**Hexapod fibre alignment positioner: product brief**

**Who needs it**
- State-funded photonics laboratories that test optical chips on wafer probers. They buy by tender against written figures.
- They must bring a fibre to a chip in six axes, then find the light peak with a fast, fine scan.

**Targets**
- Coarse travel, each with the others at zero: ±5 mm fore and aft, ±14 mm sideways, ±7 mm up and down. Tilt ±12° about the fore-and-aft axis, ±8° about the other two.
- Coarse speed 8 mm/s; smallest step 0.1 µm.
- Fine scan field 80 µm in each of three directions.
- Load on the coarse stage 2.5 kg in all, fine stage included. Fibre holder up to 0.1 kg.
- A 15 N upward push at the holder, from touching a wafer, does no harm.
- At most 245 mm long, 210 mm wide and 205 mm high; 8 kg, so that one person can lift it.

**Must fit**
- Optical table with M6 holes on a 25 mm grid.
- Existing fibre holders: two M2 screws on the diagonal of a 10.5 mm square.
- Holder face at least 90 mm ahead of anything standing on the table, its lower edge at most 25 mm above the table at mid travel.
- A microscope looks down just ahead: nothing may stand more than 15 mm in front of the holder face.
- 24 V DC. Controllers stand in separate cabinets.

**Surroundings**
- Clean room, 20 to 25 °C. No lubricant may reach the wafer.

**Volume, cost and maker**
- About 100 a year.
- Factory cost at most €14,000 without controllers.
- The maker is a precision machining and assembly shop. It has no spark erosion, and no budget for casting or moulding tools.

# The design

## What the wafer asks for

The holder hangs 90 mm out over the work and close to the table, while whatever stands on the table stays behind. Two load cases follow:

- 2.5 kg on the coarse stage, 2.5 × 9.81 = 24.5 N, in any pose.
- 15 N upwards at the holder.

Travel splits in two: millimetres and degrees for the hexapod, and 80 µm for a separate fine stage on its platform.

## Which way the hexapod points

The hexapod is about 117 mm tall on a base 136 mm across.

| Attitude | Result at the brief's limits |
|---|---|
| Upright, with an arm | Holder 158 mm ahead of the platform's centre and 83 mm below: a 178 mm lever. An 8° turn swings it 25 mm |
| Head down over the work | With the 40 mm scanner under its middle, the base stands 68 − 20 = 48 mm ahead of the holder face, where 15 mm is allowed |
| Lying, axis level | The 154 mm cavity puts the axis at least 77 mm up. At the same reach the holder's lever is 79 mm |
| Lying, axis 30° below level | Platform centre 65 mm up, holder lever 71 mm. An 8° turn swings it 10 mm |

The last wins. An angled nose on the platform levels the scanner again. The holder face lies 101 mm ahead of the housing, its lower edge 18.6 mm above the table.

The base joints stand on a radius of 57 mm and the platform joints on 39 mm, in pairs. With 85 mm struts the coarse ranges take up to 6.6 mm of stroke each way. Limit switches trip at 7 mm and hard stops lie at 7.5 mm.

## One strut, built six times

The worst strut carries an estimated 32 N under the full 2.5 kg.

| | Needed | Given |
|---|---|---|
| Thrust | 32 N | 8 mNm × 2π × 0.8 / 1 mm = 40 N |
| Motor torque | 32 N × 1 mm / (2π × 0.8) = 6.4 mNm | 8 mNm, peak 20 |
| Speed | 8 mm/s | 10 mm/s at 600 rpm |

A 2 mm lead would halve the thrust to 20 N, so the screw is 4 × 1 mm. The motor drives it directly: there is no reducer, and no gear play between encoder and screw. A 0.1 µm step is 1/10,000 of a turn. The torque sum leaves out the drag of the preloaded nut and bearings: above 8 − 6.4 = 1.6 mNm, the motor must grow.

Two preloaded 4 × 9 × 4 angular contact bearings take the thrust. A steel sleeve slides over a bronze bush with 0.04 mm on each side, which is also meant to keep the grease in. The top fork's bore is blind, and a 5 µm filter closes the lower one.

Six holding brakes would add length and cost. I leave them out to serve the cost aim, but the platform then sinks without power, which is not settled.

## Joints that pass in 4 mm

Each strut end has a cross with two 3 mm pins. Their axes are 4 mm apart, so the pins pass with 1 mm between them. The controller must include that offset. Each pin runs in two flanged bearings. Clamps hold the plate pins in grooves in base and platform.

## 80 µm from a short stack

A bought 18 mm piezo stack gives 21 µm. Driving directly, 80 µm would take 18 × 80 / 21 = 69 mm of ceramic, longer than the whole 40 mm scanner. A diamond-shaped flexure around each stack multiplies its stroke instead: its pads close by an estimated 111 µm.

Three stages on top of each other would make the lowest carry the other two. Here three drives push one platform in parallel. Each pushes through a parallelogram guide and a hairpin of 0.7 mm wire, stiff along its legs and soft across them. Nothing slides, so nothing needs grease over the wafer. Stops 0.2 mm away catch the platform.

Across the stiffest direction I estimate 0.31 N/µm: 15 / 0.31 = 48 µm, inside the stops.

## Materials and processes at 100 a year

| Pieces | Material | Process and what it asks |
|---|---|---|
| Housing, base, platform, nose | Aluminium 6061, nickel plated | Milled from solid; inner corners take a cutter's radius |
| Forks, motor housings | Stainless 303 | Turned, then milled; fine threads with pilots |
| Sleeves | Stainless 304 | Turned |
| Crosses | Stainless 303 | Milled |
| Joint clamps | Stainless 420, hardened | Milled |
| Flexure amplifiers | Stainless 420, 48 HRC | Milled, hardened; gaps wide enough for a 1 mm cutter |
| Guide flexures | Aluminium 7075 | Milled, leaves 0.3 mm |
| Scanner body, cover, tool platform | Aluminium, the first two anodised | Milled |
| Motors, screws, bearings, stacks, code discs, linear encoders | Various | Bought |

A cast housing would still need its seat, bays and bolt holes milled, and there is no money for its tooling. The housing weighs an estimated 3.7 kg. In steel it would weigh 3.7 × 7.85 / 2.7 = 10.8 kg, over the limit on its own. Its M6 holes stand 50 × 175 mm apart, on the table's grid.

## Cables that follow six axes

A 14-way flexible circuit loops from each strut into a slot in the base, where a silicone sleeve grips it. The driver board sits in the base with its sockets towards the cover. Supply and data enter through M12 and M16 glands and leave by a notch in the rear foot.

The scanner's cable hangs in a 110 mm free loop between two glands that are never more than 98 mm apart. It then runs inside the housing to the same saddle as the other two.

## Building and reaching it again

1. Build each strut complete, with its joints.
2. Clamp six struts to the base, then the platform to the struts.
3. Fit the glands and driver board, plug in from below, close the cover.
4. Screw the hexapod into the housing; clamp the cables.
5. Build and try the three fine drives on their frame in the open, then dowel it into the scanner body.
6. Hold the moving core on two setting screws and pot the hairpins.
7. Screw on nose and scanner.

Base, nose and scanner frame each stand on two dowels, one in a hole and one in a slot, so they return to place. The plugs under a strut's encoder board are reached by unscrewing its base fork.

## Check against the brief

| Target | Verdict |
|---|---|
| Coarse travel | Met: ±6.5, ±16, ±8.5 mm against ±5, ±14, ±7; ±14.5°, ±10°, ±10° against ±12°, ±8°, ±8° |
| 8 mm/s | Met: a straight move never asks a strut for more than the platform's own speed; struts run at 10 mm/s |
| 0.1 µm step | To be tested |
| 80 µm field | To be tested; estimate 103 µm |
| 2.5 kg; 0.1 kg holder | To be tested; estimate 32 N of 40 N per strut |
| 15 N push | To be tested, scanner and struts |
| Size | Met, without the cables: 219 × 188 × 185 mm (limit 245 × 210 × 205), 225 mm long at full forward travel |
| 8 kg | To be weighed; estimate 6.8 kg |
| Table grid and holder screws | Met: M6 at 50 × 175 mm, M2 on the diagonal of a 10.5 mm square |
| Holder reach and height | Met: 101 mm (at least 90) and 18.6 mm (at most 25) at mid travel |
| Microscope space | Met, under 15 mm: the nose stands 3 mm ahead of the holder face, and about 10 mm ahead of its rearmost edge when turned by 8° |
| 24 V | Met for the struts; the piezo stacks take −20 to 120 V from their own controller, whose 24 V input has yet to be specified |
| No lubricant on the wafer | Scanner dry; strut gaps and shielded joint bearings to be tested |
| Clean room, 20 to 25 °C | Not shown: count particles, work out the drift over 5 °C |
| €14,000 | Not costed: bought parts and shop hours to be added up |

Weak spots still open:

- **No brakes.** Without power the platform sinks, and reaches the table plane before the hard stops. It must be parked clear of the work first. A power cut or motion stop gives no time for that: brakes must be added, or the buyer asked to carry the risk.
- **Turns about the fibre tip.** These use up straight travel, so less than the full angle is left there. Whether the brief's angles are meant there has to be asked of the buyer.
- **Unseen tilt.** Of the 48 µm or so under 15 N, about 20 µm is platform tilt that the position sensors do not see. The push test must show that it springs back.
- **Amplifier hinges.** They carry an estimated 700 MPa at full stroke and 1,020 MPa on the stop. Their life has to be worked out and proved first; if it falls short, the hinges must be longer.

design.py (build123d, millimetres) builds the pieces and their assembly, and ends with product, the parts list, where each made piece names the folder of its shop programs. Its other words: bodies: what moves as one, the first standing still; joins: how the copies of a body hold; joints: a tree, each at 0 in the pose drawn; stops: copies that meet at the end of a range; loops: pins that close a linkage; couples: gears, screws, belts and cables; cables: drawn only; order: each copy with the way it comes from, and how far; show: about six seconds of the product at work; stands: false if it is held, hung or bolted down; mounted: what a wall, door or bench holds; yearly: how many are made in a year; spec: the ratings, loads, sizes and flows of such a product; drives: what moves each axis; tools: tool points with their payload. Part 1 of 3:

FILE: design.py
import functools
import math

from build123d import *


UP = (Align.CENTER, Align.CENTER, Align.MIN)
DOWN = (Align.CENTER, Align.CENTER, Align.MAX)
CUT = Mode.SUBTRACT
lead_in = 0.3                         # chamfer on seats, spigots and shaft ends
edge_break = 0.3                      # on cut edges that a hand meets
dowel_play, dowel_float = 0.02, 0.3   # a pair's second dowel stands in a slot: its room across, and each way along
bond = 0.03                           # play of a bonded seat, taken off the shaft
pilot_play = 0.02                     # of a spigot that centres, taken off the shaft
fine_pitch = 0.5                      # every thread inside a strut
run_out = 1
m2, m3, m4 = 2, 3, 4
m1_6_depth, m3_depth, m4_depth = 4.5, 6.5, 9  # of blind tapped holes

# Hexapod. Its own z runs from the base's underside to the platform, its own x up the slope.
tilt = 120
pivot = Vector(-47.2, 0, 65.38)       # middle of the platform's underside
strut_len = 85                        # between the fork pins, at mid stroke
stroke = 7.5                          # each way, to the hard stops; the platform's ranges take 6.6, and the limit switches trip at 7
thirds = (0, 120, 240)                # the base's joint pairs; the platform's lie between them
between = (60, 180, 300)
base_d, base_t, base_bore = 136, 20, 40
base_joint_r, base_joint_angle = 57, 12.5
platform_d, platform_t, platform_bore = 100, 9, 50
top_joint_r, top_joint_angle = 39, 18.7

# Cardan joint: two pins that pass each other in a cross, on four flanged bearings
pin_d, pin_offset, plate_pin_len, plate_pin_out, fork_pin_len = 3, 4, 26, 14, 21
joint_bearing_d, joint_bearing_w, flange_d, flange_t, joint_inner_d = 8, 3, 9.2, 0.6, 4.6
shim_d, shim_t = 6, 0.5               # DIN 988
cross_r, cross_w, cross_len, cross_arm_h, cross_boss_d, cross_boss_h = 5.2, 13.7, 14, 6, 4.4, 0.55
ear_gap, ear_out, ear_w, ear_tip, ear_chamfer, ear_floor, ear_fillet = 15.2, 20, 12, 5.3, 3.5, 8, 1.5
pocket_w, pocket_r, pocket_out = 16, 3.2, 26
base_pocket, top_pocket = (15, 8), (19.4, 6)      # how far inward of the pin, and how deep
well_from, well_len, well_w, well_depth, pocket_bevel = 2.5, 7.5, 13, 8, 0.6      # room for the outer ears in the platform's pockets
groove_bend = 2
clamp_len, clamp_w, clamp_h, clamp_gap, clamp_chamfer, clamp_y = 16, 5.5, 3.2, 0.3, 1.8, 11
clamp_flat, clamp_slope, wedge_chamfer = 8.5, math.tan(math.radians(30)), 1.5
clamp_screw, clamp_hole, clamp_bore, clamp_pitch = 2.5, 2.9, 5, 8
top_clamp_screw_len, base_clamp_screw_len, clamp_thread = 8, 12, 2.7
wedge_play, wedge_in, wedge_screws = 0.25, 8, (-4, 5)

# Strut, heights from the base fork's pin
fork_ear_d, fork_body_d, fork_shoulder = 22.5, 21.5, 13
fork_ribs, rib_pitch, rib_gap, rib_depth = 7, 0.6, 0.4, 0.2
fork_thread, fork_thread_to, fork_plug_top = 20.5, 16.2, 17.8
fork_hole, fork_room_d, fork_room_floor, filter_d, filter_t, filter_seat = 10, 17, 9.5, 11, 1, 11.2
flex_w, flex_t, flex_ways, flex_pitch = 7.5, 0.3, 14, 0.5
flex_window_w, flex_window_h, flex_window_z, liner_t, liner_from, liner_len = 9.5, 2, 11, 1, 7, 4.5
top_neck_d, top_flange, top_shoulder, top_flats = 22.5, 10.5, 12.5, 24
top_thread, top_thread_to, top_plug, top_pilot_to, top_recess_d = 23.5, 15.5, 15.8, 17.5, 21.3
top_floor, top_tap_to = 8.8, 9.6      # the nut carrier's thread is blind
sleeve_d, sleeve_bore, sleeve_len = 25, 23, 50.5
housing_d, housing_flats, housing_flats_h = 22.5, 22, 4
guide_seat_d, guide_from, guide_to, housing_top, guide_d = 21, 30, 59.5, 61.5, 22.92
stator_d, stator_bore, stator_from, stator_to = 19, 10.2, 21.5, 31.5
lead_groove_d, lead_groove_at, lead_groove_from = 6, -7.4, 19.5
rotor_d, rotor_from, rotor_to, rotor_seat = 9.5, 22.5, 30, 3
locknut_flats, locknut_nose, locknut_h, locknut_nose_h = 6, 5.4, 3, 0.5
thrust_bore, thrust_d, thrust_w, thrust_inner_d, thrust_from, undercut = 4, 9, 4, 5.6, 33.5, 0.8
shoulder_bore, rotor_room_d, rotor_room_to = 7.6, 14, 32.5
ring_thread, ring_h, ring_nose, ring_slot_w, ring_slot_h = 12, 2.8, 0.8, 1.5, 0.8
chamber_d = 13
screw_d, screw_lead, collar_d, collar_h, stop_thread, stop_nut_h = 4, 1, 5.5, 3, 2.5, 2
nut_d, nut_body, nut_len, nut_thread, nut_pilot, nut_hollow = 10, 6.5, 10.5, 8, 2, 6.2
carrier_d, carrier_thread, carrier_spigot, carrier_pilot, tommy_d, tommy_at = 12, 10, 4, 1.5, 2, 9
magnet_d, magnet_h = 12, 2
switch_flat, switch_w, switch_len, switch_t, switch_window, switch_pitch, switch_r = 8, 8, 22, 0.8, 5, 6.7, 1.6
reference_at = 3.3                    # the reference switch, outward of mid stroke; it stays on from there to the hard stop
encoder_board_d, encoder_board_t, encoder_seat, encoder_notch_d, encoder_notch_at = 19.6, 1, 19, 6, -10
mount_bore, mount_t, keyway_d, keyway_at, lug_play, lug_root = 15.4, 1.2, 3, 9, 0.15, 1.1
peg_hole, peg_play, peg_h, peg_r, peg_angle = 1, 0.04, 0.9, 8.4, 80
encoder_flex_mouth, encoder_plug_at = 4.4, -5
disc_d, disc_bore, disc_t, disc_from, hub_d, hub_h = 14, 5, 0.5, 20.5, 7, 1.5
thrust_to = thrust_from + 2 * thrust_w
nut_from = thrust_to + collar_h + stroke
stop_at = nut_from + nut_body + stroke
carrier_from = nut_from + nut_body - nut_pilot
carrier_len = strut_len - top_plug + carrier_pilot - carrier_from

# Base: board room, cable entry and fixing
room_d, room_hub_d, room_depth, room_r, room_ledge = 93, 45, 10.8, 3.2, 0.5
cover_d, cover_t, cover_recess, cover_screw_r = 108, 2, 2.1, 50.5
cover_hole, cover_sink, cover_thread_to = 2.4, 4.5, 9
cover_angles = [c + s for c in thirds for s in (-30, 30)]
driver_d, driver_bore, driver_t, driver_z, driver_hole, boss_d = 92, 46, 1.2, 7, 2.2, 6.5
driver_notch_r, driver_notch_angle, driver_screw_len, driver_thread_to = 31.5, 54, 5, 13
boss_places = [(26.5, a) for a in thirds] + [(42.5, a) for a in between]
flex_slot_r, flex_slot_w, flex_slot_angle, grip_t, grip_from, grip_len = 29, 4.5, 56, 2.5, 11, 8
flex_socket_r, flex_socket_angle, data_socket, power_socket = 38.5, 43, (38.4, -16), (40, 140)
gland_flat, gland_y, gland_z, gland_pitch, gland_shank, gland_depth = 64, 12, base_t / 2, 1.5, 7, 14
data_gland, power_gland = (16, 22, 20, 24), (12, 17.6, 16, 21)      # thread, body, across flats, length
gland_bay_d, gland_bay_x = 11, 46
base_screw_r, base_hole, base_screw_len, seat_dowel_r, seat_dowel_d, seat_dowel_len = 57.5, 4.5, 30, 57.5, 4, 12
seat_dowel_angles = (72, 288)

# Platform and nose
nose_screw_r, nose_screw_len, nose_hole, nose_bore, nose_bore_depth = 44, 16, 4.5, 7.5, 5.5
nose_dowel_r, nose_dowel_d, nose_dowel_len = 33, 3, 10
nose_t, nose_step, nose_front, nose_under, nose_chin = 15, 35, -104, 55, 31
nose_slope, nose_tip_r, nose_root_r, nose_chin_r, nose_edge_r = 45, 6.5, 6, 4, 1.5
nose_pilot_d, nose_pilot_h = platform_bore - 0.2, 1.5      # it leaves the placing to the dowels
nose_room_depth, nose_room_r, nose_wall = 11, 5, 5
nest_side, nest_r = 3.5, 3.2

# Housing
body_depth, body_height, body_width, dome_z = 114.6, 185, 188, 97
front_chamfer, rear_flat, rear_angle, rear_height = (14, 13), 20, 22.5, 57
band_w, band_top_angle, band_shift = 20, 15, 12.5
cavity_d, cavity_drop = 154, 5        # its middle lies below the hexapod's axis; the struts clear it by 2 with all six on their hard stops
channel_w, channel_depth, step_at, step_h, cable_bay_w, cable_bay_to = 48, 2, 89, 5.5, 62, 120
notch_h, notch_r, foot_groove, foot_groove_y = 27, 10, 10, 66
bolt_xs, bolt_y, bolt_hole, bolt_bore, bolt_slot_len, bolt_floor = (18, 68), 87.5, 6.6, 10.5, 15, 20  # M6 on a 25 mm table grid
bolt_slot_floors = (105, 90)          # oblong as deep as a cutter reaches, round below
lip_land, lip_w, lip_h, lip_r, lip_lean = 0.4, 9, 13, 4, 8      # the front mouths' lips are cut back to a land, where they would run out to a feather edge
saddle_at, saddle_len, saddle_w, saddle_h, saddle_screw_y, saddle_hole = 94, 60, 9, 13, 1, 4.5
data_d, power_d, lead_d, leads_d, earth_d, squeeze, lead_y = 9.5, 6, 0.7, 4.5, 2.5, 0.5, -25.5
clip_w, clip_t, clip_fall, clip_angle, clip_z = 7, 0.8, 25, 147, 31
loom_angle, loom_r, loom_ledge, loom_way_floor, loom_way_in = 130, 84.5, 66, 30, 7.5      # the scanner's cable lies in the wall, between the sweeps of struts 4 and 5
loom_pocket_w, loom_pocket_len, loom_pocket_in = 21, 41, 3.5
loom_plate_w, loom_plate_t, loom_screw_pitch, loom_screw_len, loom_hole, loom_thread = 13, 4, 22, 10, 4.5, 7
earth_x, lug_d, lug_t, lug_hole, lock_washer_t = 101, 8, 0.8, 4.3, 0.5

# Scanner. Its own origin is the tool platform's outer corner.
scanner_front, scanner_under, cube = -101, 18.56, 40
tool_size, tool_wall, tool_edge = (23.5, 22.5, 22.5), 2.5, 6
tool_gap, cover_gap = 0.2, 0.5        # the body stops the platform both ways before a flexure yields
tool_thread, small_screw, small_hole, small_sink = 2, 1.6, 1.8, 2.9
small_head, small_head_h, small_sunk = 2.4, 0.55, 0.1       # JCIS 10-70 flat head, and how far it lies under the face
scanner_inset, scanner_cover_at, scanner_cover_t, scanner_r = 0.5, 2, 1.5, 3.2
scanner_holes, scanner_hole, scanner_bore, scanner_bore_depth = [(12.5, 36), (36, 25.5)], 3.2, 6.5, 18.5
scanner_cover_screws = [(37.7, 2.8), (37.7, 37.7), (2.8, 37.7)]
scanner_gland_at, scanner_gland_thread, scanner_gland_shank, scanner_gland_d, scanner_gland_len = (28.5, 28), 8, 4, 10, 16
scanner_gland_body, scanner_gland_nut, scanner_gland_taper, scanner_gland_tip, scanner_gland_flats, scanner_gland_flats_len = 8.5, 10, 3, 7.5, (9, 8.5), 3
scanner_screw_len, tool_screw_len, tool_r = 25, 5, 2.2
drive_at, drive_along, drive_across = 25.9, 17, 9.9  # middle of each stack
cavity_to, cavity_floor, bay_from, bay_to = 32.3, 35, (17.5, 29.75), 36.5
amp_len, amp_h, amp_w, amp_pad, amp_pad_t, amp_end_h, amp_r = 25.6, 12, 6, 3.4, 3, 9.8, 0.55
amp_hinge, amp_hinge_len, amp_link, amp_root, amp_root_z, amp_rise, amp_close, amp_hole = 0.3, 1.6, 1.5, 10.6, 3.85, 1.35, 0.26, 1.9
stack_w, stack_len, stack_shim_t, stack_squeeze, cap_w, cap_h, cap_floor, cap_bond = 5, 18, 0.5, 0.045, 5.7, 1, 0.5, 0.1
flexure_from, flexure_w, flexure_end, flexure_boss, flexure_r, flexure_chamfer = 3.3, 4.8, 14.5, 0.3, 0.8, 1
leaf_t, leaf_len, leaf_slot, leaf_roots, leaf_slot_end = 0.3, 9, 1.65, (12.4, -1.8), 5.2
moving_bar, moving_post, flexure_slot = 4, -5.2, 1.6
tongue_at, tongue_size, tongue_r, tongue_h, tongue_in, tongue_pitch = (8.25, 2.5), (10.5, 5), 1.6, 1, 0.6, 5.7
m2_hole, m2_bore, m2_bore_depth, flexure_screw_len, amp_screw_len = 2.2, 4.2, 2.2, 8, 10
frame_screws, frame_dowels, frame_screw_len, frame_bore_depth = [(20.9, 25.25), (29.4, 29)], [(29.4, 21.5), (20.9, 29.7)], 6, 2.7
frame_dowel_d, frame_dowel_len, frame_way_at, frame_way_w, frame_way_depth = 2, 6, 25.15, 4, 3
tag_at, tag_d, tag_t, tag_len = (25.25, 22.5), 4.5, 0.5, 4
wire_d, wire_len, wire_pitch, wire_back, wire_out, wire_bend, wire_slot, wire_hole = 0.7, 21.2, 11.4, 3.7, 4.4, 1.4, 1, 0.75
core_size, core_wall, core_chamfer, wing_from, wing_to, wing_tip = 17, 4, 1.5, 7, 15, 26.5
setting_hole, setting_thread, setting_places = 3, 2.5, [(4.5, 10.5, wing_tip), (24.6, 4.5, wing_to)]      # for two shoulder screws that hold the core while it is potted
scale_size, head_size, sensor_at = (0.5, 3.6, 4), (2, 6, 5), 2


def polar(r, angle, z=0):
    return Vector(r * math.cos(math.radians(angle)), r * math.sin(math.radians(angle)), z)


def spot(r, angle):
    return polar(r, angle).X, polar(r, angle).Y


def at(place, x=0, y=0, z=0):
    return (place * Pos(x, y, z)).position


def way(place, x=0, y=0, z=0):
    return at(place, x, y, z) - place.position


# Each strut: the angle of its base joint and of its platform joint. 1, 2 and 3 are on the near side, from the top down.
pairs = [(0, -1), (240, 1), (240, -1), (120, 1), (120, -1), (0, 1)]
joint_angles = [(c + s * base_joint_angle, c + s * (60 - top_joint_angle)) for c, s in pairs]


def strut_places(foot, head):
    """Base cross, base fork, top fork and top cross between two plate joints (x outward, y along the pin, z off the plate)."""
    line = head.position - foot.position
    for _ in range(12):
        rises = [(line * s - way(p, y=1) * way(p, y=1).dot(line * s)).normalized() for p, s in ((foot, 1), (head, -1))]
        line = head.position + rises[1] * pin_offset - foot.position - rises[0] * pin_offset
    crosses = [Plane(p.position, way(p, y=1).cross(n), n).location for p, n in zip((foot, head), rises)]
    forks = [Plane(at(c, z=pin_offset), way(c, x=1), line * s).location for c, s in zip(crosses, (1, -1))]
    return crosses[0], forks[0], forks[1], crosses[1]


def plate_joints(base, platform):
    return [(base * Rot(Z=a) * Pos(base_joint_r, 0, base_t), platform * Rot(Z=b) * Pos(top_joint_r, 0, 0) * Rot(X=180)) for a, b in joint_angles]


def lengths(base, platform):
    return [(p[2].position - p[1].position).length for p in (strut_places(*j) for j in plate_joints(base, platform))]


platform_z = 105                    # settles where the struts have their length
for _ in range(8):
    platform_z += strut_len - lengths(Pos(), Pos(Z=platform_z))[0]
PLATFORM = Pos(pivot) * Rot(Y=-tilt)
BASE = PLATFORM * Pos(Z=-platform_z)
CAVITY = BASE * Pos(X=-cavity_drop)
LOOM = BASE * Rot(Z=loom_angle) * Pos(loom_r, 0, loom_ledge)
NOSE = PLATFORM * Pos(Z=platform_t)
SCANNER = Pos(scanner_front, -tool_size[1] / 2, scanner_under)
SLOPE = Plane((body_depth, 0, rear_height), way(BASE, x=1), way(BASE, z=-1))
JOINTS = plate_joints(BASE, PLATFORM)
BASE_CROSS, STRUT, TOP_FORK, TOP_CROSS = zip(*(strut_places(*j) for j in JOINTS))
# The three drives in the scanner: z pushes, x lies along the stack.
DRIVES = [Plane(z * drive_at + x * drive_along + z.cross(x) * -drive_across, x, z).location
          for z, x in ((Vector(1, 0, 0), Vector(0, 0, 1)), (Vector(0, 1, 0), Vector(1, 0, 0)), (Vector(0, 0, 1), Vector(0, 1, 0)))]


def turned(*steps):
    """Half section of a round piece from (diameter, from, to) steps, for revolve."""
    points = [(d / 2, z) for d, a, b in steps for z in (a, b)]
    with BuildSketch(Plane.XZ) as section:
        Polygon((0, steps[0][1]), *points, (0, steps[-1][2]), align=None)
    return section.sketch


def rims(part, *places):
    """The circular edges about z at (diameter, height)."""
    return [e for e in part.edges().filter_by(GeomType.CIRCLE) for d, z in places
            if abs(e.radius - d / 2) < 1e-4 and (e.arc_center - Vector(0, 0, z)).length < 1e-4]


def relief(thread):
    return thread - 1.6 * fine_pitch


def core(thread):
    return thread - fine_pitch


def dowel_slot(dowels, d):
    """The first dowel of a pair places the piece and the second only clocks it, in a slot that points at the first."""
    (x0, y0), (x1, y1) = dowels
    with BuildSketch() as slot:
        with Locations((x1, y1)):
            SlotCenterToCenter(2 * dowel_float, d + dowel_play, rotation=math.degrees(math.atan2(y1 - y0, x1 - x0)))
    return slot.sketch


# ---------------------------------------------------------------- housing

def band_outline(depth):
    """Outline of the broad chamfer round the rear slope, at that depth under the slope."""
    half, rise = body_width / 2 - band_w + depth, math.sin(math.radians(180 - tilt))
    middle = (dome_z - rear_height) / rise
    top = middle + body_width / 2 / rise - band_w + depth / math.tan(math.radians(band_top_angle))
    middle += band_shift
    with BuildSketch(SLOPE.offset(-depth)) as outline:
        with BuildLine():
            EllipticalCenterArc((middle, 0), top - middle, half, start_angle=-90, arc_size=180)
            Polyline((middle, half), (-body_height, half), (-body_height, -half), (middle, -half))
        make_face()
    return outline.sketch


def housing_plan():
    side = body_depth - (body_width - rear_flat) / 2 * math.tan(math.radians(rear_angle))
    half = [(0, body_width / 2 - front_chamfer[1]), (front_chamfer[0], body_width / 2), (side, body_width / 2), (body_depth, rear_flat / 2)]
    return [(x, -y) for x, y in half] + half[::-1]


def housing_face():
    with BuildSketch(Plane.YZ) as face:
        with Locations((0, dome_z)):
            Circle(body_width / 2)
        Rectangle(body_width, dome_z, align=(Align.CENTER, Align.MIN))
        Rectangle(2 * body_width, body_height, align=(Align.CENTER, Align.MIN), mode=Mode.INTERSECT)
    return face.sketch


@functools.cache
def housing_skin():
    face, deep, shallow = housing_face(), band_outline(band_w + 4), band_outline(-1)
    with BuildPart() as band:
        with BuildSketch(SLOPE.offset(-band_w - 3)):
            Rectangle(4 * body_height, 2 * body_width)
        extrude(amount=band_w + 3.5)
        loft([deep, shallow], ruled=True, mode=CUT)
    with BuildPart() as skin:
        with BuildSketch():
            Polygon(*housing_plan(), align=None)
        extrude(amount=body_height + 1)
        extrude(face, amount=body_depth + 1, mode=Mode.INTERSECT)
        split(bisect_by=SLOPE, keep=Keep.BOTTOM)
        add(band.part, mode=CUT)
    return skin.part


seat_screws = [spot(base_screw_r, a) for a in between]
seat_dowels = [spot(seat_dowel_r, a) for a in seat_dowel_angles]
saddle_screws = [(-saddle_at, saddle_screw_y)]
loom_screws = [(0, s * loom_screw_pitch / 2) for s in (-1, 1)]
lip_z = dome_z + math.sqrt((body_width / 2) ** 2 - (bolt_y + bolt_bore / 2 + lip_land) ** 2)


def cable_bay():
    with BuildSketch() as bay:
        with Locations((-cable_bay_to, 0)):
            RectangleRounded(cable_bay_to - base_bore, cable_bay_w, notch_r + 0.5, align=(Align.MIN, Align.CENTER))
    return bay.sketch


def gland_well():
    with BuildSketch() as well:
        with Locations((-step_at, 0)):
            RectangleRounded(step_at - gland_flat + 1, cable_bay_w, notch_r + 0.5, align=(Align.MIN, Align.CENTER))
    return well.sketch


def loom_pocket():
    with BuildSketch(Plane(LOOM)) as pocket:
        with Locations((-loom_pocket_in, 0)):
            SlotOverall(loom_pocket_len, loom_pocket_w, rotation=90)
    return pocket.sketch


def loom_way():
    with BuildSketch(Plane(LOOM).offset(loom_way_floor - loom_ledge)) as groove:
        with Locations((-loom_way_in, 0)):
            Circle(loom_pocket_w / 2)
    return groove.sketch


def lip_outline():
    """Its flanks lean out, and run into the mouth's own edge."""
    top = lip_w / 2 + lip_h * math.tan(math.radians(lip_lean))
    with BuildSketch() as lip:
        Polygon((-lip_w / 2, 0), (lip_w / 2, 0), (top, lip_h), (-top, lip_h), align=None)
        fillet(lip.vertices().group_by(Axis.Y)[0], lip_r)
    return lip.sketch


def make_housing():
    """The square edges of its front, feet, cable notch and bolt mouths are broken by edge_break on the mill, and drawn sharp"""
    well, bay, pocket, groove, lip = gland_well(), cable_bay(), loom_pocket(), loom_way(), lip_outline()
    with BuildPart() as housing:
        add(housing_skin())
        with BuildSketch(Plane(CAVITY)):            # the hexapod's seat
            Circle(cavity_d / 2)
        extrude(amount=body_height, mode=CUT)
        extrude(pocket, amount=body_height, mode=CUT)
        extrude(groove, amount=loom_ledge - loom_way_floor, mode=CUT)
        with Locations(*[LOOM * Pos(*p) for p in loom_screws]):
            Cylinder(m4 / 2, loom_thread, align=DOWN, mode=CUT)
        with BuildSketch(Plane(BASE).offset(step_h)):   # way for the glands and cables
            Rectangle(body_height, channel_w, align=(Align.MAX, Align.CENTER))
        extrude(amount=body_height, mode=CUT)
        extrude(BASE * Pos(Z=step_h) * bay, amount=body_height, mode=CUT)
        extrude(BASE * Pos(Z=-channel_depth) * well, amount=step_h + channel_depth, mode=CUT)
        with BuildSketch(Plane.YZ.offset(body_depth + 1)):      # cable notch in the rear foot
            RectangleRounded(channel_w, 2 * notch_h, notch_r)
        extrude(amount=-body_depth / 2, mode=CUT)
        with Locations(*[(body_depth / 2, s * foot_groove_y, 0) for s in (-1, 1)]):   # grooves under the feet
            Box(body_depth + 2, foot_groove, 2 * foot_groove, mode=CUT)
        for x, floor in zip(bolt_xs, bolt_slot_floors):         # bench bolts
            with BuildSketch(Plane.XY.offset(floor)):
                with Locations((x, -bolt_y), (x, bolt_y)):
                    SlotOverall(bolt_slot_len, bolt_bore)
            extrude(amount=body_height, mode=CUT)
            with Locations((x, -bolt_y, floor), (x, bolt_y, floor)):
                CounterBoreHole(bolt_hole / 2, bolt_bore / 2, floor - bolt_floor, floor)
        for s in (-1, 1):                                       # lands on the lips of the front pair
            with BuildSketch(Plane.XZ.offset(s * bolt_y)):
                with Locations((bolt_xs[0], lip_z)):
                    add(lip)
            extrude(amount=s * bolt_bore, mode=CUT)
        with Locations(*[BASE * Pos(*p) for p in seat_screws]):
            Cylinder(m4 / 2, base_screw_len - base_t + 2, align=DOWN, mode=CUT)
        with Locations(*[BASE * Pos(*p) for p in seat_dowels]):
            Cylinder(seat_dowel_d / 2, seat_dowel_len / 2 + 1, align=DOWN, mode=CUT)
        with Locations(*[BASE * Pos(*p, step_h) for p in saddle_screws]):
            Cylinder(m4 / 2, m4_depth, align=DOWN, mode=CUT)
        with Locations((earth_x, 0, notch_h)):                  # earth screw
            Cylinder(m4 / 2, m4_depth, align=UP, mode=CUT)
    return housing.part


# ---------------------------------------------------------------- nose

def in_nose(x, z):
    """A point of the side view, in the nose's own x and z."""
    p = at(NOSE.inverse(), x, 0, z)
    return p.X, p.Z


def nose_profile():
    root = at(NOSE, nose_step, 0, nose_t)
    face_x = lambda z: root.X + (root.Z - z) / math.tan(math.radians(180 - tilt))
    tip_z = root.Z - (root.X - nose_front) * math.tan(math.radians(nose_slope))
    corners = [(nose_step, nose_t), in_nose(nose_front, tip_z), in_nose(nose_front, nose_under),
               in_nose(face_x(nose_under), nose_under), in_nose(face_x(nose_chin), nose_chin)]
    end = in_nose(face_x(nose_chin) + 3 * nose_t, nose_chin)
    with BuildSketch(Plane.XZ) as profile:
        Polygon((platform_d, end[1]), (platform_d, nose_t), *corners, end, align=None)
        for corner, r in zip(corners, (nose_root_r, nose_tip_r, nose_tip_r, nose_root_r, nose_chin_r)):
            fillet(profile.vertices().sort_by_distance(corner)[0], r)
    return profile.sketch


@functools.cache
def nose_skin():
    profile = nose_profile()
    with BuildPart() as skin:
        with Locations((0, 0, -nose_t / 2)):
            Cylinder(platform_d / 2, platform_d, align=UP, rotation=(0, 0, 180))
        extrude(profile, amount=platform_d, both=True, mode=Mode.INTERSECT)
        on_rim = lambda e: all(abs(math.hypot((e @ t).X, (e @ t).Y) - platform_d / 2) < 1e-3 for t in (0.2, 0.5, 0.8))
        fillet([e for e in skin.edges() if on_rim(e) and (e @ 0.5).Z > -nose_t / 2 + 0.1], nose_edge_r)
        split(bisect_by=Plane.XY)
    return skin.part


nose_screws = [spot(nose_screw_r, a) for a in thirds]
nose_dowels = [spot(nose_dowel_r, a) for a in thirds[1:]]
nest_top = scanner_under + cube


def nose_room():
    """Hollow under the ridge, clear of the scanner's nest and of the screws."""
    with BuildSketch() as room:
        Circle(platform_d / 2 - 2 * nose_wall - 1)
        with Locations((3 * nose_wall, -3 * nose_wall - 2)):
            Rectangle(platform_d, platform_d, align=(Align.MAX, Align.MIN), mode=CUT)
        with Locations((-2 * nose_wall, 0)):
            Rectangle(platform_d, platform_d, align=(Align.MAX, Align.CENTER), mode=CUT)
        fillet([v for v in room.vertices() if abs(v.Y) > 1], nose_room_r)
    return room.sketch


def nose_nest():
    """Its back wall is the edge that squares the scanner."""
    with BuildSketch(Plane(NOSE.inverse() * SCANNER * Pos(cube, cube / 2, cube))) as nest:
        RectangleRounded(2 * cube, cube + 2 * nest_side, nest_r, align=(Align.MAX, Align.CENTER))
    return nest.sketch


def make_nose():
    room, nest, slot = nose_room(), nose_nest(), dowel_slot(nose_dowels, nose_dowel_d)
    with BuildPart() as nose:
        add(nose_skin())
        Cylinder(nose_pilot_d / 2, nose_pilot_h, align=DOWN)        # pilot in the platform's opening
        chamfer(rims(nose, (nose_pilot_d, -nose_pilot_h)), lead_in)
        extrude(room, amount=nose_room_depth, both=True, mode=CUT)
        extrude(nest, amount=-cube, mode=CUT)
        with Locations(*[(*p, nose_t + 5) for p in nose_screws]):
            CounterBoreHole(nose_hole / 2, nose_bore / 2, nose_bore_depth + 5, 2 * nose_t)
        with Locations(nose_dowels[0]):
            Cylinder(nose_dowel_d / 2, nose_dowel_len / 2 + 1, align=UP, mode=CUT)
        extrude(slot, amount=nose_dowel_len / 2 + 1, mode=CUT)
        with Locations(*[NOSE.inverse() * SCANNER * Pos(*p, cube) for p in scanner_holes]):
            Cylinder(m3 / 2, m3_depth, align=UP, mode=CUT)
    return nose.part


# ---------------------------------------------------------------- base and platform

def joint_spots(r, half, centres):
    """Each joint's place in its plate, and the side on which its bar clamp lies."""
    return [(Rot(Z=c + s * half) * Pos(r, 0), s) for c in centres for s in (-1, 1)]


def wedge_middle(r, half):
    return r / math.cos(math.radians(half))


def clamp_holes(r, half, centres):
    bars = [at(p, x * clamp_pitch / 2, s * clamp_y) for p, s in joint_spots(r, half, centres) for x in (-1, 1)]
    wedges = [polar(wedge_middle(r, half) + x, c) for c in centres for x in wedge_screws]
    return [(p.X, p.Y) for p in bars + wedges]


def joint_pockets(r, half, centres, inner):
    with BuildSketch() as pockets:
        with Locations(*[p * Pos(-inner, 0) for p, _ in joint_spots(r, half, centres)]):
            RectangleRounded(inner + pocket_out, pocket_w, pocket_r, align=(Align.MIN, Align.CENTER))
    return pockets.sketch


def ear_wells(r, half, centres):
    with BuildSketch() as wells:
        with Locations(*[p * Pos(well_from, 0) for p, _ in joint_spots(r, half, centres)]):
            RectangleRounded(well_len, well_w, pocket_r, align=(Align.MIN, Align.CENTER))
    return wells.sketch


def groove_path(r, half):
    """From the outer end of one plate pin, round the middle of the pair, to the outer end of the other."""
    ends = [at(p, 0, s * (plate_pin_out + 0.2)) for p, s in joint_spots(r, half, (0,))]
    with BuildLine() as path:
        FilletPolyline(ends[0], (wedge_middle(r, half), 0), ends[1], radius=groove_bend)
    return path.wire()


def pin_groove(r, half):
    """The bed for a pair's two plate pins, with the round ends that a ball mill leaves."""
    path = groove_path(r, half)
    with BuildPart() as groove:
        with BuildSketch(Plane(path @ 0, (0, 0, 1), path % 0)):
            Circle(pin_d / 2)
        sweep(path=path)
        for t, out in ((0, -1), (1, 1)):
            with Locations(Plane(path @ t, (0, 0, 1), (path % t) * out)):
                Sphere(pin_d / 2, 0, 90, align=UP)
    return groove.part


BASE_JOINTS = (base_joint_r, base_joint_angle, thirds)
TOP_JOINTS = (top_joint_r, top_joint_angle, between)
cover_screws = [spot(cover_screw_r, a) for a in cover_angles]
driver_screws = [spot(*p) for p in boss_places]
base_clamp_bore = base_t + clamp_gap + clamp_thread - base_clamp_screw_len
top_clamp_bore = platform_t + clamp_gap + clamp_thread - top_clamp_screw_len
GLANDS = [Pos(-gland_flat, s * gland_y, gland_z) * Rot(Y=-90) for s in (-1, 1)]


def base_outline():
    with BuildSketch() as outline:
        Circle(base_d / 2)
        with Locations((-gland_flat, 0)):
            Rectangle(base_d, base_d, align=(Align.MAX, Align.CENTER), mode=CUT)
    return outline.sketch


def base_room():
    with BuildSketch() as room:
        Circle(room_d / 2)
        Circle(room_hub_d / 2, mode=CUT)
        for r, angle in boss_places:
            with Locations(Rot(Z=angle) * Pos(r + math.copysign(room_r, r - flex_slot_r), 0)):
                SlotCenterToCenter(2 * room_r, boss_d, mode=CUT)
        on_wall = lambda v: min(abs(math.hypot(v.X, v.Y) - d / 2) for d in (room_d, room_hub_d)) < 1e-4
        fillet([v for v in room.vertices() if on_wall(v) and abs(v.Y) > 1], room_r)
    return room.sketch


def flex_slots():
    with BuildSketch() as slots:
        for angle in between:
            with BuildLine() as middle:
                CenterArc((0, 0), flex_slot_r, angle - flex_slot_angle / 2, flex_slot_angle)
            SlotArc(middle.line.edge(), flex_slot_w)
    return slots.sketch


def gland_bays():
    """Here the cores leave the glands and pass round the board's rim to its sockets."""
    with BuildSketch() as bays:
        with Locations((-gland_bay_x, -gland_y), (-gland_bay_x, gland_y)):
            Circle(gland_bay_d / 2)
    return bays.sketch


def make_base_plate():
    outline, room, slots, bays = base_outline(), base_room(), flex_slots(), gland_bays()
    pockets = joint_pockets(*BASE_JOINTS, base_pocket[0])
    groove, slot = pin_groove(base_joint_r, base_joint_angle), dowel_slot(seat_dowels, seat_dowel_d)
    with BuildPart() as base:
        extrude(outline, amount=base_t)
        Hole(base_bore / 2)
        chamfer(base.edges().group_by(Axis.Z)[-1], edge_break)
        Cylinder(cover_d / 2 + 0.2, cover_recess, align=UP, mode=CUT)
        with BuildSketch():
            Circle(room_d / 2 + room_ledge)
            Circle(room_hub_d / 2 - room_ledge, mode=CUT)
        extrude(amount=driver_z + driver_t, mode=CUT)
        extrude(room, amount=room_depth, mode=CUT)
        extrude(bays, amount=room_depth, mode=CUT)
        extrude(slots, amount=base_t, mode=CUT)
        extrude(Pos(Z=base_t) * pockets, amount=-base_pocket[1], mode=CUT)
        with Locations(*[Pos(Z=base_t) * Rot(Z=a) for a in thirds]):
            add(groove, mode=CUT)
        with Locations(*[Pos(*p) * Rot(X=180) for p in clamp_holes(*BASE_JOINTS)]):
            CounterBoreHole(clamp_hole / 2, clamp_bore / 2, base_clamp_bore, base_t)
        with Locations(*seat_screws):
            Hole(base_hole / 2)
        with Locations(seat_dowels[0]):
            Cylinder(seat_dowel_d / 2, seat_dowel_len / 2 + 1, align=UP, mode=CUT)
        extrude(slot, amount=seat_dowel_len / 2 + 1, mode=CUT)
        with Locations(*cover_screws):
            Cylinder(m2 / 2, cover_thread_to, align=UP, mode=CUT)
        with Locations(*driver_screws):
            Cylinder(m2 / 2, driver_thread_to, align=UP, mode=CUT)
        for place, (gland_thread, *_) in zip(GLANDS, (data_gland, power_gland)):
            drill = gland_thread - gland_pitch
            with Locations(place):
                CounterBoreHole(drill / 2, gland_thread / 2, gland_shank + 2.5, gland_depth)
                with Locations((0, 0, -gland_depth)):       # the drill's point
                    Cone(0, drill / 2, 0.3 * drill, align=DOWN, mode=CUT)
    return base.part


def make_base_cover():
    with BuildPart() as cover:
        Cylinder(cover_d / 2, cover_t, align=UP)
        Hole(base_bore / 2)
        with Locations(*[Pos(*p) * Rot(X=180) for p in cover_screws]):
            CounterSinkHole(cover_hole / 2, cover_sink / 2, counter_sink_angle=90)
    return cover.part


def make_driver_board():
    """Its sockets face the cover; the flexible circuits come to them through three notches."""
    with BuildPart() as board:
        with BuildSketch():
            Circle(driver_d / 2)
            Circle(driver_bore / 2, mode=CUT)
        extrude(amount=driver_t)
        with Locations(*[Rot(Z=a - driver_notch_angle / 2) for a in between]):
            Cylinder(driver_notch_r, driver_t, driver_notch_angle, align=None, mode=CUT)
        fillet([e for e in board.edges().filter_by(Axis.Z) if abs(math.hypot(e.center().X, e.center().Y) - driver_notch_r) < 1e-4], driver_t)
        with Locations(*driver_screws):
            Hole(driver_hole / 2)
    return board.part


def make_platform():
    pockets, wells, groove = joint_pockets(*TOP_JOINTS, top_pocket[0]), ear_wells(*TOP_JOINTS), pin_groove(top_joint_r, top_joint_angle)
    with BuildPart() as platform:
        Cylinder(platform_d / 2, platform_t, align=UP)
        Hole(platform_bore / 2)
        chamfer(rims(platform, (platform_bore, platform_t), (platform_d, platform_t)), lead_in)
        chamfer(rims(platform, (platform_bore, 0), (platform_d, 0)), edge_break)
        extrude(pockets, amount=top_pocket[1], mode=CUT)
        extrude(wells, amount=well_depth, mode=CUT)
        with Locations(*[p * Pos(0, s * pocket_w / 2) * Rot(X=45) for p, s in joint_spots(*TOP_JOINTS)]):
            Box(pocket_out, pocket_bevel * math.sqrt(2), pocket_bevel * math.sqrt(2), align=(Align.MIN, Align.CENTER, Align.CENTER), mode=CUT)
        with Locations(*[Rot(Z=a) for a in between]):
            add(groove, mode=CUT)
        with Locations(*[(*p, platform_t) for p in clamp_holes(*TOP_JOINTS)]):
            CounterBoreHole(clamp_hole / 2, clamp_bore / 2, top_clamp_bore)
        with Locations(*nose_screws):
            Hole(m4 / 2)
        with Locations(*[(*p, platform_t) for p in nose_dowels]):
            Cylinder(nose_dowel_d / 2, nose_dowel_len / 2, align=DOWN, mode=CUT)
    return platform.part


def clamp_profile():
    half = [(clamp_len / 2, 0), (clamp_len / 2, clamp_h - (clamp_len - clamp_flat) / 2 * clamp_slope), (clamp_flat / 2, clamp_h)]
    with BuildSketch(Plane.XZ) as profile:
        Polygon(*half, *[(-x, z) for x, z in half[::-1]], align=None)
    return profile.sketch


def make_bar_clamp():
    """Tapered and bevelled, so that the fork swings past it at any stroke of the six struts."""
    profile = clamp_profile()
    with BuildPart() as clamp:
        Box(clamp_len, clamp_w, clamp_h, align=UP)
        chamfer(clamp.edges().group_by(Axis.Z)[-1].filter_by(Axis.X), clamp_chamfer)
        extrude(profile, amount=clamp_w, both=True, mode=Mode.INTERSECT)
        with Locations((0, 0, -clamp_gap)):
            Cylinder(pin_d / 2, 2 * clamp_w, rotation=(90, 0, 0), mode=CUT)
        with GridLocations(clamp_pitch, 0, 2, 1):
            Hole(clamp_screw / 2)
    return clamp.part


def wedge_outline(r, half, rim_d):
    """The rib between a pair's two pockets."""
    lean = math.radians(half)
    side = lambda x: (x * math.sin(lean) - pocket_w / 2 - wedge_play) / math.cos(lean)
    inner, outer = wedge_middle(r, half) - wedge_in + 1, rim_d / 2 + 1
    with BuildSketch() as outline:
        Polygon((inner, -side(inner)), (outer, -side(outer)), (outer, side(outer)), (inner, side(inner)), align=None)
        Circle(rim_d / 2 - wedge_play, mode=Mode.INTERSECT)
    return outline.sketch


def wedge_clamp(r, half, rim_d):
    outline, groove = wedge_outline(r, half, rim_d), pin_groove(r, half)
    with BuildPart() as clamp:
        extrude(outline, amount=clamp_h)
        chamfer(clamp.edges().group_by(Axis.Z)[-1], wedge_chamfer)
        with Locations((0, 0, -clamp_gap)):
            add(groove, mode=CUT)
        with Locations(*[(wedge_middle(r, half) + x, 0) for x in wedge_screws]):
            Hole(clamp_screw / 2)
    return clamp.part


def make_base_wedge():
    return wedge_clamp(base_joint_r, base_joint_angle, base_d)


def make_top_wedge():
    return wedge_clamp(top_joint_r, top_joint_angle, platform_d)


saddle_beds = [(-gland_y, data_d), (lead_y, leads_d), (gland_y, power_d)]


def saddle_profile():
    with BuildSketch(Plane.YZ) as profile:
        Rectangle(saddle_len, saddle_h, align=(Align.CENTER, Align.MIN))
        for y, d in saddle_beds:
            with Locations((y, 0)):
                SlotOverall(2 * (d - squeeze), d, rotation=90, mode=CUT)
    return profile.sketch


def make_cable_saddle():
    profile = saddle_profile()
    with BuildPart() as saddle:
        extrude(profile, amount=saddle_w / 2, both=True)
        with Locations((0, saddle_screw_y)):
            Hole(saddle_hole / 2)
    return saddle.part


def make_loom_plate():
    """It carries the gland that grips the fixed end of the scanner's loop, and stays on the cable when the scanner is taken off."""
    with BuildPart() as plate:
        with BuildSketch():
            SlotCenterToCenter(loom_screw_pitch, loom_plate_w, rotation=90)
        extrude(amount=loom_plate_t)
        Hole(scanner_gland_thread / 2)
        with Locations(*loom_screws):
            Hole(loom_hole / 2)
    return plate.part


# ---------------------------------------------------------------- cardan joint

def cross_profile():
    low, high, half = pin_offset - cross_arm_h / 2, pin_offset + cross_arm_h / 2, cross_len / 2
    reach = math.atan2(low, half) - math.acos(cross_r / math.hypot(low, half))
    x, z = cross_r * math.cos(reach), cross_r * math.sin(reach)
    with BuildSketch(Plane.XZ) as profile:
        with BuildLine():
            Polyline((x, z), (half, low), (half, high), (-half, high), (-half, low), (-x, z))
            ThreePointArc((-x, z), (0, -cross_r), (x, z))
        make_face()
    return profile.sketch


def make_cross():
    profile = cross_profile()
    with BuildPart() as cross:
        extrude(profile, amount=cross_w / 2, both=True)
        with Locations(Pos(Z=pin_offset) * Rot(Y=90)):      # bosses that meet the inner rings only
            Cylinder(cross_boss_d / 2, cross_len + 2 * cross_boss_h)
            Hole(pin_d / 2)
        Cylinder(joint_bearing_d / 2, cross_w, rotation=(90, 0, 0), mode=CUT)
        chamfer([e for e in cross.edges().filter_by(GeomType.CIRCLE) if abs(e.radius - joint_bearing_d / 2) < 1e-4], lead_in)
    return cross.part


def forked(blank, cheeks):
    """Two ears on a turned blank, whose sides are cut back to the height cheeks; the fork's pin lies along x through the origin."""
    with BuildPart() as fork:
        add(blank)
        with BuildSketch(Plane.XZ):
            with Locations((0, ear_floor)):
                RectangleRounded(ear_gap, ear_out, ear_fillet, align=(Align.CENTER, Align.MAX))
            with Locations((-ear_out, ear_floor), (ear_out, ear_floor)):
                RectangleRounded(ear_out, ear_out, ear_fillet, align=(Align.CENTER, Align.MAX))
        extrude(amount=sleeve_d, both=True, mode=CUT)
        with BuildSketch(Plane.YZ):
            with Locations((-ear_w, cheeks), (ear_w, cheeks)):
                RectangleRounded(ear_w, ear_out, ear_fillet, align=(Align.CENTER, Align.MAX))
            with Locations((-ear_w / 2, -ear_tip), (ear_w / 2, -ear_tip)):
                RegularPolygon(ear_chamfer, 4)
        extrude(amount=sleeve_d, both=True, mode=CUT)
        Cylinder(joint_bearing_d / 2, sleeve_d, rotation=(0, 90, 0), mode=CUT)
        chamfer([e for e in fork.edges().filter_by(GeomType.CIRCLE)
                 if abs(e.radius - joint_bearing_d / 2) < 1e-4 and abs(abs(e.arc_center.X) - ear_out / 2) < 1e-4], lead_in)
    return fork.part


fork_grooves = [fork_shoulder - (n + 1) * rib_pitch for n in range(fork_ribs)]


def base_fork_blank():
    pilot = core(fork_thread) - pilot_play
    section = turned((fork_ear_d, -ear_tip, ear_floor - ear_fillet), (fork_body_d, ear_floor - ear_fillet, fork_shoulder),
                     (relief(fork_thread), fork_shoulder, fork_shoulder + run_out), (fork_thread, fork_shoulder + run_out, fork_thread_to),
                     (pilot, fork_thread_to, fork_plug_top))
    inside = turned((fork_hole, -ear_tip, fork_room_floor), (fork_room_d, fork_room_floor, fork_plug_top))      # room for the plugs
    with BuildPart() as blank:
        revolve(section, Axis.Z)
        revolve(inside, Axis.Z, mode=CUT)
        chamfer(rims(blank, (pilot, fork_plug_top)), lead_in)
        with BuildSketch(Plane.XZ):
            with Locations(*[(fork_body_d / 2, z) for z in fork_grooves]):
                Rectangle(2 * rib_depth, rib_gap)
        revolve(axis=Axis.Z, mode=CUT)
    return blank.part


def make_base_fork():
    """It is screwed in by its ears, to 1.5 N m, while a collet holds the motor housing. The flexible circuit hangs down the bore meanwhile,
    and is then drawn out of the window. Fork and housing are milled on their threads, so the window ends up before the socket.
    A filter then shuts the bore: the strut breathes through it, 6 cm3 a stroke."""
    fork = forked(base_fork_blank(), ear_floor)
    with BuildPart() as part:
        add(fork)
        with BuildSketch(Plane.YZ):
            with Locations((0, flex_window_z)):
                SlotOverall(flex_window_w, flex_window_h)
        extrude(amount=-sleeve_d, mode=CUT)
        with Locations((0, 0, ear_floor)):      # seat of the filter
            Cylinder(filter_seat / 2, filter_t, align=UP, mode=CUT)
    return part.part


def top_fork_blank():
    """Its rim centres in the sleeve's guide bore, and passes over the end of the motor housing. Its floor is whole, and keeps the grease in."""
    pilot = sleeve_bore - pilot_play
    section = turned((top_neck_d, -ear_tip, top_flange), (sleeve_d, top_flange, top_shoulder), (relief(top_thread), top_shoulder, top_shoulder + run_out),
                     (top_thread, top_shoulder + run_out, top_thread_to), (pilot, top_thread_to, top_pilot_to))
    inside = turned((core(carrier_thread), top_floor, top_tap_to), (carrier_thread, top_tap_to, top_plug - carrier_pilot),
                    (carrier_d, top_plug - carrier_pilot, top_plug), (top_recess_d, top_plug, top_pilot_to))      # thread and seat of the nut carrier
    with BuildPart() as blank:
        revolve(section, Axis.Z)
        revolve(inside, Axis.Z, mode=CUT)
        chamfer(rims(blank, (pilot, top_pilot_to), (carrier_d, top_plug)), lead_in)
        chamfer(rims(blank, (sleeve_d, top_flange)), 2 * lead_in)
    return blank.part


def make_top_fork():
    fork = forked(top_fork_blank(), top_flange)
    with BuildPart() as part:
        add(fork)
        with PolarLocations(top_flats / 2, 6, start_angle=30):      # spanner flats
            Box(2, sleeve_d / 2, top_shoulder, align=(Align.MIN, Align.CENTER, Align.MIN), mode=CUT)
    return part.part


# ---------------------------------------------------------------- strut

sleeve_top = strut_len - top_shoulder
ring_to = thrust_to + ring_h
switch_from = housing_top - switch_len
switch_middle = nut_from + magnet_h / 2 - switch_from      # where the board faces the magnet at mid stroke
housing_thread_to = fork_thread_to + lead_in
mount_to = encoder_seat + mount_t
pegs = [spot(peg_r, s * peg_angle) for s in (-1, 1)]


def make_sleeve():
    plug = top_plug - top_shoulder
    section = turned((sleeve_bore, 0, sleeve_len - plug), (top_thread, sleeve_len - plug, sleeve_len))
    with BuildPart() as sleeve:
        Cylinder(sleeve_d / 2, sleeve_len, align=UP)
        revolve(section, Axis.Z, mode=CUT)
        chamfer(rims(sleeve, (sleeve_d, 0), (sleeve_bore, 0), (sleeve_d, sleeve_len)), lead_in)
    return sleeve.part


def motor_housing_blank():
    """One bore centres the base fork and the encoder's mount, and is turned with the stator's seat."""
    seat_to = thrust_to - lead_in - fine_pitch
    outside = turned((housing_d, fork_shoulder, guide_from), (guide_seat_d - bond, guide_from, housing_top))
    inside = turned((fork_thread, fork_shoulder, housing_thread_to), (core(fork_thread), housing_thread_to, mount_to), (stator_d, mount_to, stator_to),
                    (rotor_room_d, stator_to, rotor_room_to), (shoulder_bore, rotor_room_to, thrust_from),
                    (thrust_d, thrust_from, seat_to), (core(ring_thread), seat_to, thrust_to + ring_nose - lead_in),
                    (ring_thread, thrust_to + ring_nose - lead_in, ring_to), (chamber_d, ring_to, housing_top))
    with BuildPart() as blank:
        revolve(outside, Axis.Z)
        revolve(inside, Axis.Z, mode=CUT)
        chamfer(rims(blank, (guide_seat_d - bond, housing_top), (chamber_d, housing_top), (thrust_d, seat_to)), lead_in)
        chamfer(rims(blank, (stator_d, mount_to)), lead_in / 2)
    return blank.part


def switch_pocket():
    with BuildSketch(Plane.YZ) as pocket:
        with Locations((0, guide_from)):
            RectangleRounded(switch_w + 0.4, housing_top, switch_r, align=(Align.CENTER, Align.MIN))
    return pocket.sketch


def switch_opening():
    with BuildSketch(Plane.YZ) as opening:
        with Locations((0, ring_to + lead_in)):
            RectangleRounded(switch_window, housing_top, switch_r, align=(Align.CENTER, Align.MIN))
    return opening.sketch

def make_motor_housing():
    pocket, opening = switch_pocket(), switch_opening()
    with BuildPart() as housing:
        add(motor_housing_blank())
        extrude(Pos(X=-switch_flat) * pocket, amount=-housing_d, mode=CUT)
        extrude(opening, amount=-housing_d, mode=CUT)
        with Locations((lead_groove_at, 0, lead_groove_from)):      # the switch leads pass behind the stator
            Cylinder(lead_groove_d / 2, guide_from + fine_pitch - lead_groove_from, align=UP, mode=CUT)
        with Locations((keyway_at, 0, fork_shoulder)):      # clocks the encoder's mount
            Cylinder(keyway_d / 2, mount_to - fork_shoulder, align=UP, mode=CUT)
        with Locations((0, 0, fork_shoulder)):
            with PolarLocations(housing_flats / 2, 6, start_angle=30):      # flats
                Box(2, housing_d / 2, housing_flats_h, align=(Align.MIN, Align.CENTER, Align.MIN), mode=CUT)
    return housing.part


def make_guide_bush():
    """Its 0.04 of play on each side takes up what the three pilots between ball nut and sleeve run out."""
    length = guide_to - guide_from
    with BuildPart() as bush:
        Cylinder(guide_d / 2, length, align=UP)
        Hole(guide_seat_d / 2)
        chamfer(rims(bush, (guide_d, 0), (guide_d, length), (guide_seat_d, 0)), lead_in)
    return bush.part


def make_bearing_ring():
    section = turned((thrust_d - 0.2, 0, ring_nose), (ring_thread, ring_nose, ring_h))
    with BuildPart() as ring:       # clamps the outer rings
        revolve(section, Axis.Z)
        Hole(shoulder_bore / 2)
        with Locations((0, 0, ring_h)):
            Box(ring_slot_w, 2 * ring_thread, ring_slot_h, align=DOWN, mode=CUT)
    return ring.part


def make_locknut():
    with BuildPart() as nut:        # clamps the inner rings
        with BuildSketch():
            RegularPolygon(locknut_flats / 2, 6, major_radius=False)
        extrude(amount=locknut_h - locknut_nose_h)
        Cylinder(locknut_nose / 2, locknut_h, align=UP)
        Hole(thrust_bore / 2)
    return nut.part


def make_nut_carrier():
    """Its bore centres on the ball nut's ground body, and its outside in the top fork."""
    top, thread_to, d = carrier_len + carrier_spigot, nut_pilot + nut_len - nut_body + 1, carrier_d - pilot_play
    outside = turned((d, 0, carrier_len), (relief(carrier_thread), carrier_len, carrier_len + run_out), (carrier_thread, carrier_len + run_out, top))
    inside = turned((nut_d, 0, nut_pilot), (nut_thread, nut_pilot, thread_to), (core(nut_thread), thread_to, top))
    with BuildPart() as carrier:
        revolve(outside, Axis.Z)
        revolve(inside, Axis.Z, mode=CUT)
        chamfer(rims(carrier, (nut_d, 0), (carrier_thread, top)), lead_in)
        with Locations((0, 0, tommy_at)):       # a tommy bar holds it while the fork is screwed on
            Cylinder(tommy_d / 2, 2 * carrier_d, rotation=(0, 90, 0), mode=CUT)
    return carrier.part


def make_encoder_hub():
    section = turned((disc_bore - bond, 0, disc_t), (hub_d, disc_t, disc_t + hub_h))
    with BuildPart() as hub:
        revolve(section, Axis.Z)
        Hole(rotor_seat / 2)
        chamfer(rims(hub, (rotor_seat, disc_t + hub_h), (hub_d, disc_t + hub_h)), lead_in)
    return hub.part


def mount_outline():
    with BuildSketch() as outline:
        Circle((core(fork_thread) - bond) / 2)
        with Locations((keyway_at, 0)):
            Circle((keyway_d - lug_play) / 2)
        fillet([v for v in outline.vertices() if abs(v.Y) > lug_play], lug_root)
        Circle(mount_bore / 2, mode=CUT)
        with Locations((encoder_notch_at, 0)):
            Circle(encoder_notch_d / 2, mode=CUT)
    return outline.sketch


def make_encoder_mount():
    """Its rim centres it in the motor housing and its lug clocks it. Two pegs place the encoder board by drilled holes, within 0.06."""
    outline = mount_outline()
    with BuildPart() as mount:
        extrude(outline, amount=mount_t)
        with Locations(*pegs):
            Cylinder((peg_hole - peg_play) / 2, peg_h, align=DOWN)
    return mount.part


def make_encoder_board():
    with BuildPart() as board:      # its routed rim touches nothing
        Cylinder(encoder_board_d / 2, encoder_board_t, align=UP)
        with Locations((encoder_notch_at, 0)):      # the leads of stator and switches lie in it
            Hole(encoder_notch_d / 2)
        with Locations(*pegs):
            Hole(peg_hole / 2)
    return board.part


def make_switch_board():
    with BuildPart() as board:
        Box(switch_len, switch_w, switch_t, align=(Align.MIN, Align.CENTER, Align.MIN))
    return board.part


# ---------------------------------------------------------------- scanner

def tool_face_holes(screws):
    """One diagonal of each of the three tool faces: the M2 holes, or the screws that hold the core. z points out."""
    a, b, c = (size - tool_edge for size in tool_size)
    e = tool_edge
    spots = ([(0, b, e), (0, e, c)], [(e, 0, e), (a, 0, c)], [(e, e, 0), (a, b, 0)]) if screws else \
            ([(0, e, e), (0, b, c)], [(e, 0, c), (a, 0, e)], [(e, b, 0), (a, e, 0)])
    return [Plane(p, z_dir=-way(drive, z=1)).location for drive, face in zip(DRIVES, spots) for p in face]


WIRES = [drive * Pos(-wire_back, -wire_out, tool_wall - drive_at) * Rot(Z=90) for drive in DRIVES]
SCANNER_GLAND = Pos(scanner_gland_at[0], cube, scanner_gland_at[1]) * Rot(X=-90)
scanner_top = scanner_cover_at + scanner_cover_t
stack_seat = (stack_len + cap_floor + stack_shim_t - stack_squeeze) / 2
pad_hole_z = (amp_h - amp_pad_t) / 2
flexure_to = flexure_from + flexure_w
frame_from, frame_to = drive_across + flexure_to + tongue_h - tongue_in, drive_at + amp_h / 2
tongue_screws = [(tongue_at[0] + s * tongue_pitch / 2, tongue_at[1]) for s in (-1, 1)]
tongue_thread = flexure_from + m2_bore_depth + flexure_screw_len + 0.8
frame_thread = frame_screw_len - (cube - frame_bore_depth - cavity_floor) + 0.7
TAG = Pos(tag_at[0], frame_to, tag_at[1]) * Rot(X=-90)


def tool_pocket():
    with BuildSketch() as pocket:
        with Locations((tool_wall, tool_wall)):
            RectangleRounded(cube, cube, tool_r, align=Align.MIN)
    return pocket.sketch


def make_tool_platform():
    pocket = tool_pocket()
    with BuildPart() as tool:
        Box(*tool_size, align=Align.MIN)
        extrude(Pos(Z=tool_wall) * pocket, amount=cube, mode=CUT)
        with Locations(*tool_face_holes(False)):
            Hole(tool_thread / 2, tool_wall + 0.1)
        with Locations(*tool_face_holes(True)):
            CounterSinkHole(small_hole / 2, small_sink / 2, tool_wall + 0.1, 90)
    return tool.part


def core_outline(size):
    with BuildSketch() as outline:
        with Locations((tool_wall, tool_wall)):
            Rectangle(size, size, align=Align.MIN)
        chamfer(outline.vertices().sort_by_distance((0, 0, 0))[0], core_chamfer)
    return outline.sketch


def core_pocket():
    with BuildSketch(Plane.ZX) as pocket:
        with Locations((tool_wall + core_wall, tool_wall + core_wall)):
            RectangleRounded(cube, cube, tool_r, align=Align.MIN)
    return pocket.sketch


def core_wings():
    """Their roots. They reach behind the body's two thin walls and the cover, and stop a pull on the platform."""
    wings = []
    for drive, face in zip(DRIVES, (tool_wall, scanner_top + tool_gap, tool_wall)):
        with BuildSketch(Plane(drive).offset(tool_wall + core_size - drive_at)) as wing:
            with Locations((wing_from - drive_along, drive_across - face)):
                Rectangle(wing_to - wing_from, tool_wall + core_wall - face, align=(Align.MIN, Align.MAX))
        wings.append(wing.sketch)
    return wings


def make_tool_core():
    outline, pocket, wings = core_outline(core_size), core_pocket(), core_wings()
    with BuildPart() as block:
        extrude(Pos(Z=tool_wall) * outline, amount=core_size)
        extrude(Pos(Y=tool_wall + core_wall) * pocket, amount=cube, mode=CUT)
        for wing in wings:
            extrude(wing, amount=wing_tip - tool_wall - core_size)
        with Locations(*tool_face_holes(True)):
            Cylinder(small_screw / 2, tool_screw_len + 0.6, align=DOWN, mode=CUT)
        with Locations(*setting_places):
            Cylinder(m2 / 2, setting_thread, align=DOWN, mode=CUT)
        for place in WIRES:     # each hairpin is potted with its crown and both bends in a slot, and with its legs in close holes
            with BuildSketch(Plane(place)):
                SlotCenterToCenter(wire_pitch, wire_slot, rotation=90)
            extrude(amount=wire_bend + wire_d, mode=CUT)
        with Locations(*WIRES):
            with GridLocations(0, wire_pitch, 1, 2):
                Cylinder(wire_hole / 2, core_wall + tool_r, align=UP, mode=CUT)
    return block.part


def scanner_cavity():
    near = tool_wall - tool_gap
    corners = [(near, near), (cavity_to, near), (cavity_to, bay_from[1]), (bay_to, bay_from[1]), (bay_to, bay_to),
               (bay_from[0], bay_to), (bay_from[0], cavity_to), (near, cavity_to)]
    with BuildSketch() as cavity:
        Polygon(*corners, align=None)
        fillet([cavity.vertices().sort_by_distance(corners[i])[0] for i in (0, 1, 3, 4, 5, 7)], scanner_r)
    return cavity.sketch


def make_scanner_body():
    cavity, slot = scanner_cavity(), dowel_slot(frame_dowels, frame_dowel_d)
    with BuildPart() as body:
        with Locations((scanner_inset, scanner_inset, scanner_top)):
            Box(cube - scanner_inset, cube - scanner_inset, cube - scanner_top, align=Align.MIN)
        Box(*(size + tool_gap for size in tool_size), align=Align.MIN, mode=CUT)
        extrude(cavity, amount=cavity_floor, mode=CUT)
        with Locations(*[Pos(*p, scanner_cover_at) * Rot(X=180) for p in scanner_holes]):
            CounterBoreHole(scanner_hole / 2, scanner_bore / 2, scanner_bore_depth, cube)
        with Locations(*[(*p, scanner_top) for p in scanner_cover_screws]):
            Cylinder(small_screw / 2, m1_6_depth, align=UP, mode=CUT)
        with Locations(*[(*p, cube) for p in frame_screws]):
            CounterBoreHole(m2_hole / 2, m2_bore / 2, frame_bore_depth, cube - cavity_floor)
        with Locations((*frame_dowels[0], cube)):
            Hole(frame_dowel_d / 2, cube - cavity_floor)
        extrude(Pos(Z=cavity_floor) * slot, amount=cube - cavity_floor, mode=CUT)
        with Locations(*[(x, y, cube) for x, y, _ in setting_places]):      # reamed; the nose covers them
            Hole(setting_hole / 2, cube - cavity_floor)
        with Locations(SCANNER_GLAND):
            Hole(scanner_gland_thread / 2, cube - bay_to + scanner_r)
    return body.part


def scanner_cover_outline():
    with BuildSketch() as outline:
        with Locations((scanner_inset, scanner_inset)):
            Rectangle(cube - scanner_inset, cube - scanner_inset, align=Align.MIN)
        Rectangle(tool_size[0] + cover_gap, tool_size[1] + cover_gap, align=Align.MIN, mode=CUT)
        fillet(outline.vertices().sort_by_distance(tool_size[:2])[0], cover_gap)
    return outline.sketch


def make_scanner_cover():
    outline = scanner_cover_outline()
    with BuildPart() as cover:
        extrude(outline, amount=scanner_cover_t)
        with Locations(*scanner_holes):
            Hole(scanner_bore / 2)
        with Locations(*[Pos(*p) * Rot(X=180) for p in scanner_cover_screws]):
            CounterSinkHole(small_hole / 2, small_sink / 2, counter_sink_angle=90)
    return cover.part


def amplifier_profile():
    """Diamond frame: the stack spreads its ends by 21 um, the four arms flatten, and the pads close by 111 um; 103 um reach the tool platform.
    Each arm is a stiff link between two hinges. The seats are as large as the stack's ends."""
    pad = amp_pad / 2
    arm = lambda x, thick: (x, amp_root_z + amp_rise * (amp_root - x) / (amp_root - pad) + thick / 2)
    a, b = pad + amp_hinge_len, amp_root - amp_hinge_len
    side = lambda s: [arm(x, s * t) for x, t in ((pad, amp_hinge), (a, amp_hinge), (a + amp_r, amp_link), (b - amp_r, amp_link), (b, amp_hinge), (amp_root, amp_hinge))]
    seat_z = stack_w / 2
    outer = [(pad, amp_h / 2), *side(1), (amp_root, amp_end_h / 2), (amp_len / 2, amp_end_h / 2)]
    inner = [(pad, amp_h / 2 - amp_pad_t), *side(-1), (amp_root, seat_z), (stack_seat, seat_z)]
    whole = lambda q: q + [(x, -y) for x, y in q[::-1]] + [(-x, -y) for x, y in q] + [(-x, y) for x, y in q[::-1]]
    near = lambda v, p: math.hypot(abs(v.X) - p[0], abs(v.Y) - p[1]) < 1e-4
    corners = [side(s)[k] for s in (-1, 1) for k in (0, 1, 4, 5)] + [(amp_root, seat_z)]
    with BuildSketch() as profile:
        Polygon(*whole(outer)[::-1], align=None)
        Polygon(*whole(inner)[::-1], align=None, mode=CUT)
        fillet([v for v in profile.vertices() if any(near(v, p) for p in corners)], amp_r)
    return profile.sketch


def make_amplifier():
    """Drawn as it is cut. Its pads are squeezed to let stack and shim slide in, and at mid stroke it presses their whole faces with 150 N, without torque.
    That leaves the pads closed by amp_close, with their holes over the guide's. The hinges bear 700 MPa at full stroke and 1020 on the stop."""
    profile = amplifier_profile()
    with BuildPart() as frame:
        extrude(Plane.XZ * profile, amount=amp_w / 2, both=True)
        with Locations((0, 0, -pad_hole_z), (0, 0, pad_hole_z)):
            Cylinder(amp_hole / 2, amp_w, rotation=(90, 0, 0), mode=CUT)
    return frame.part


def make_stack_shim():
    """Ground to suit its frame and stack. The stack's cap lies on it dry, so an overload lifts it off and can't pull the ceramic."""
    with BuildPart() as shim:
        Box(stack_w, stack_w, stack_shim_t, align=UP)
    return shim.part


flexure_pads = [(0, s * (pad_hole_z - amp_close / 2)) for s in (-1, 1)]
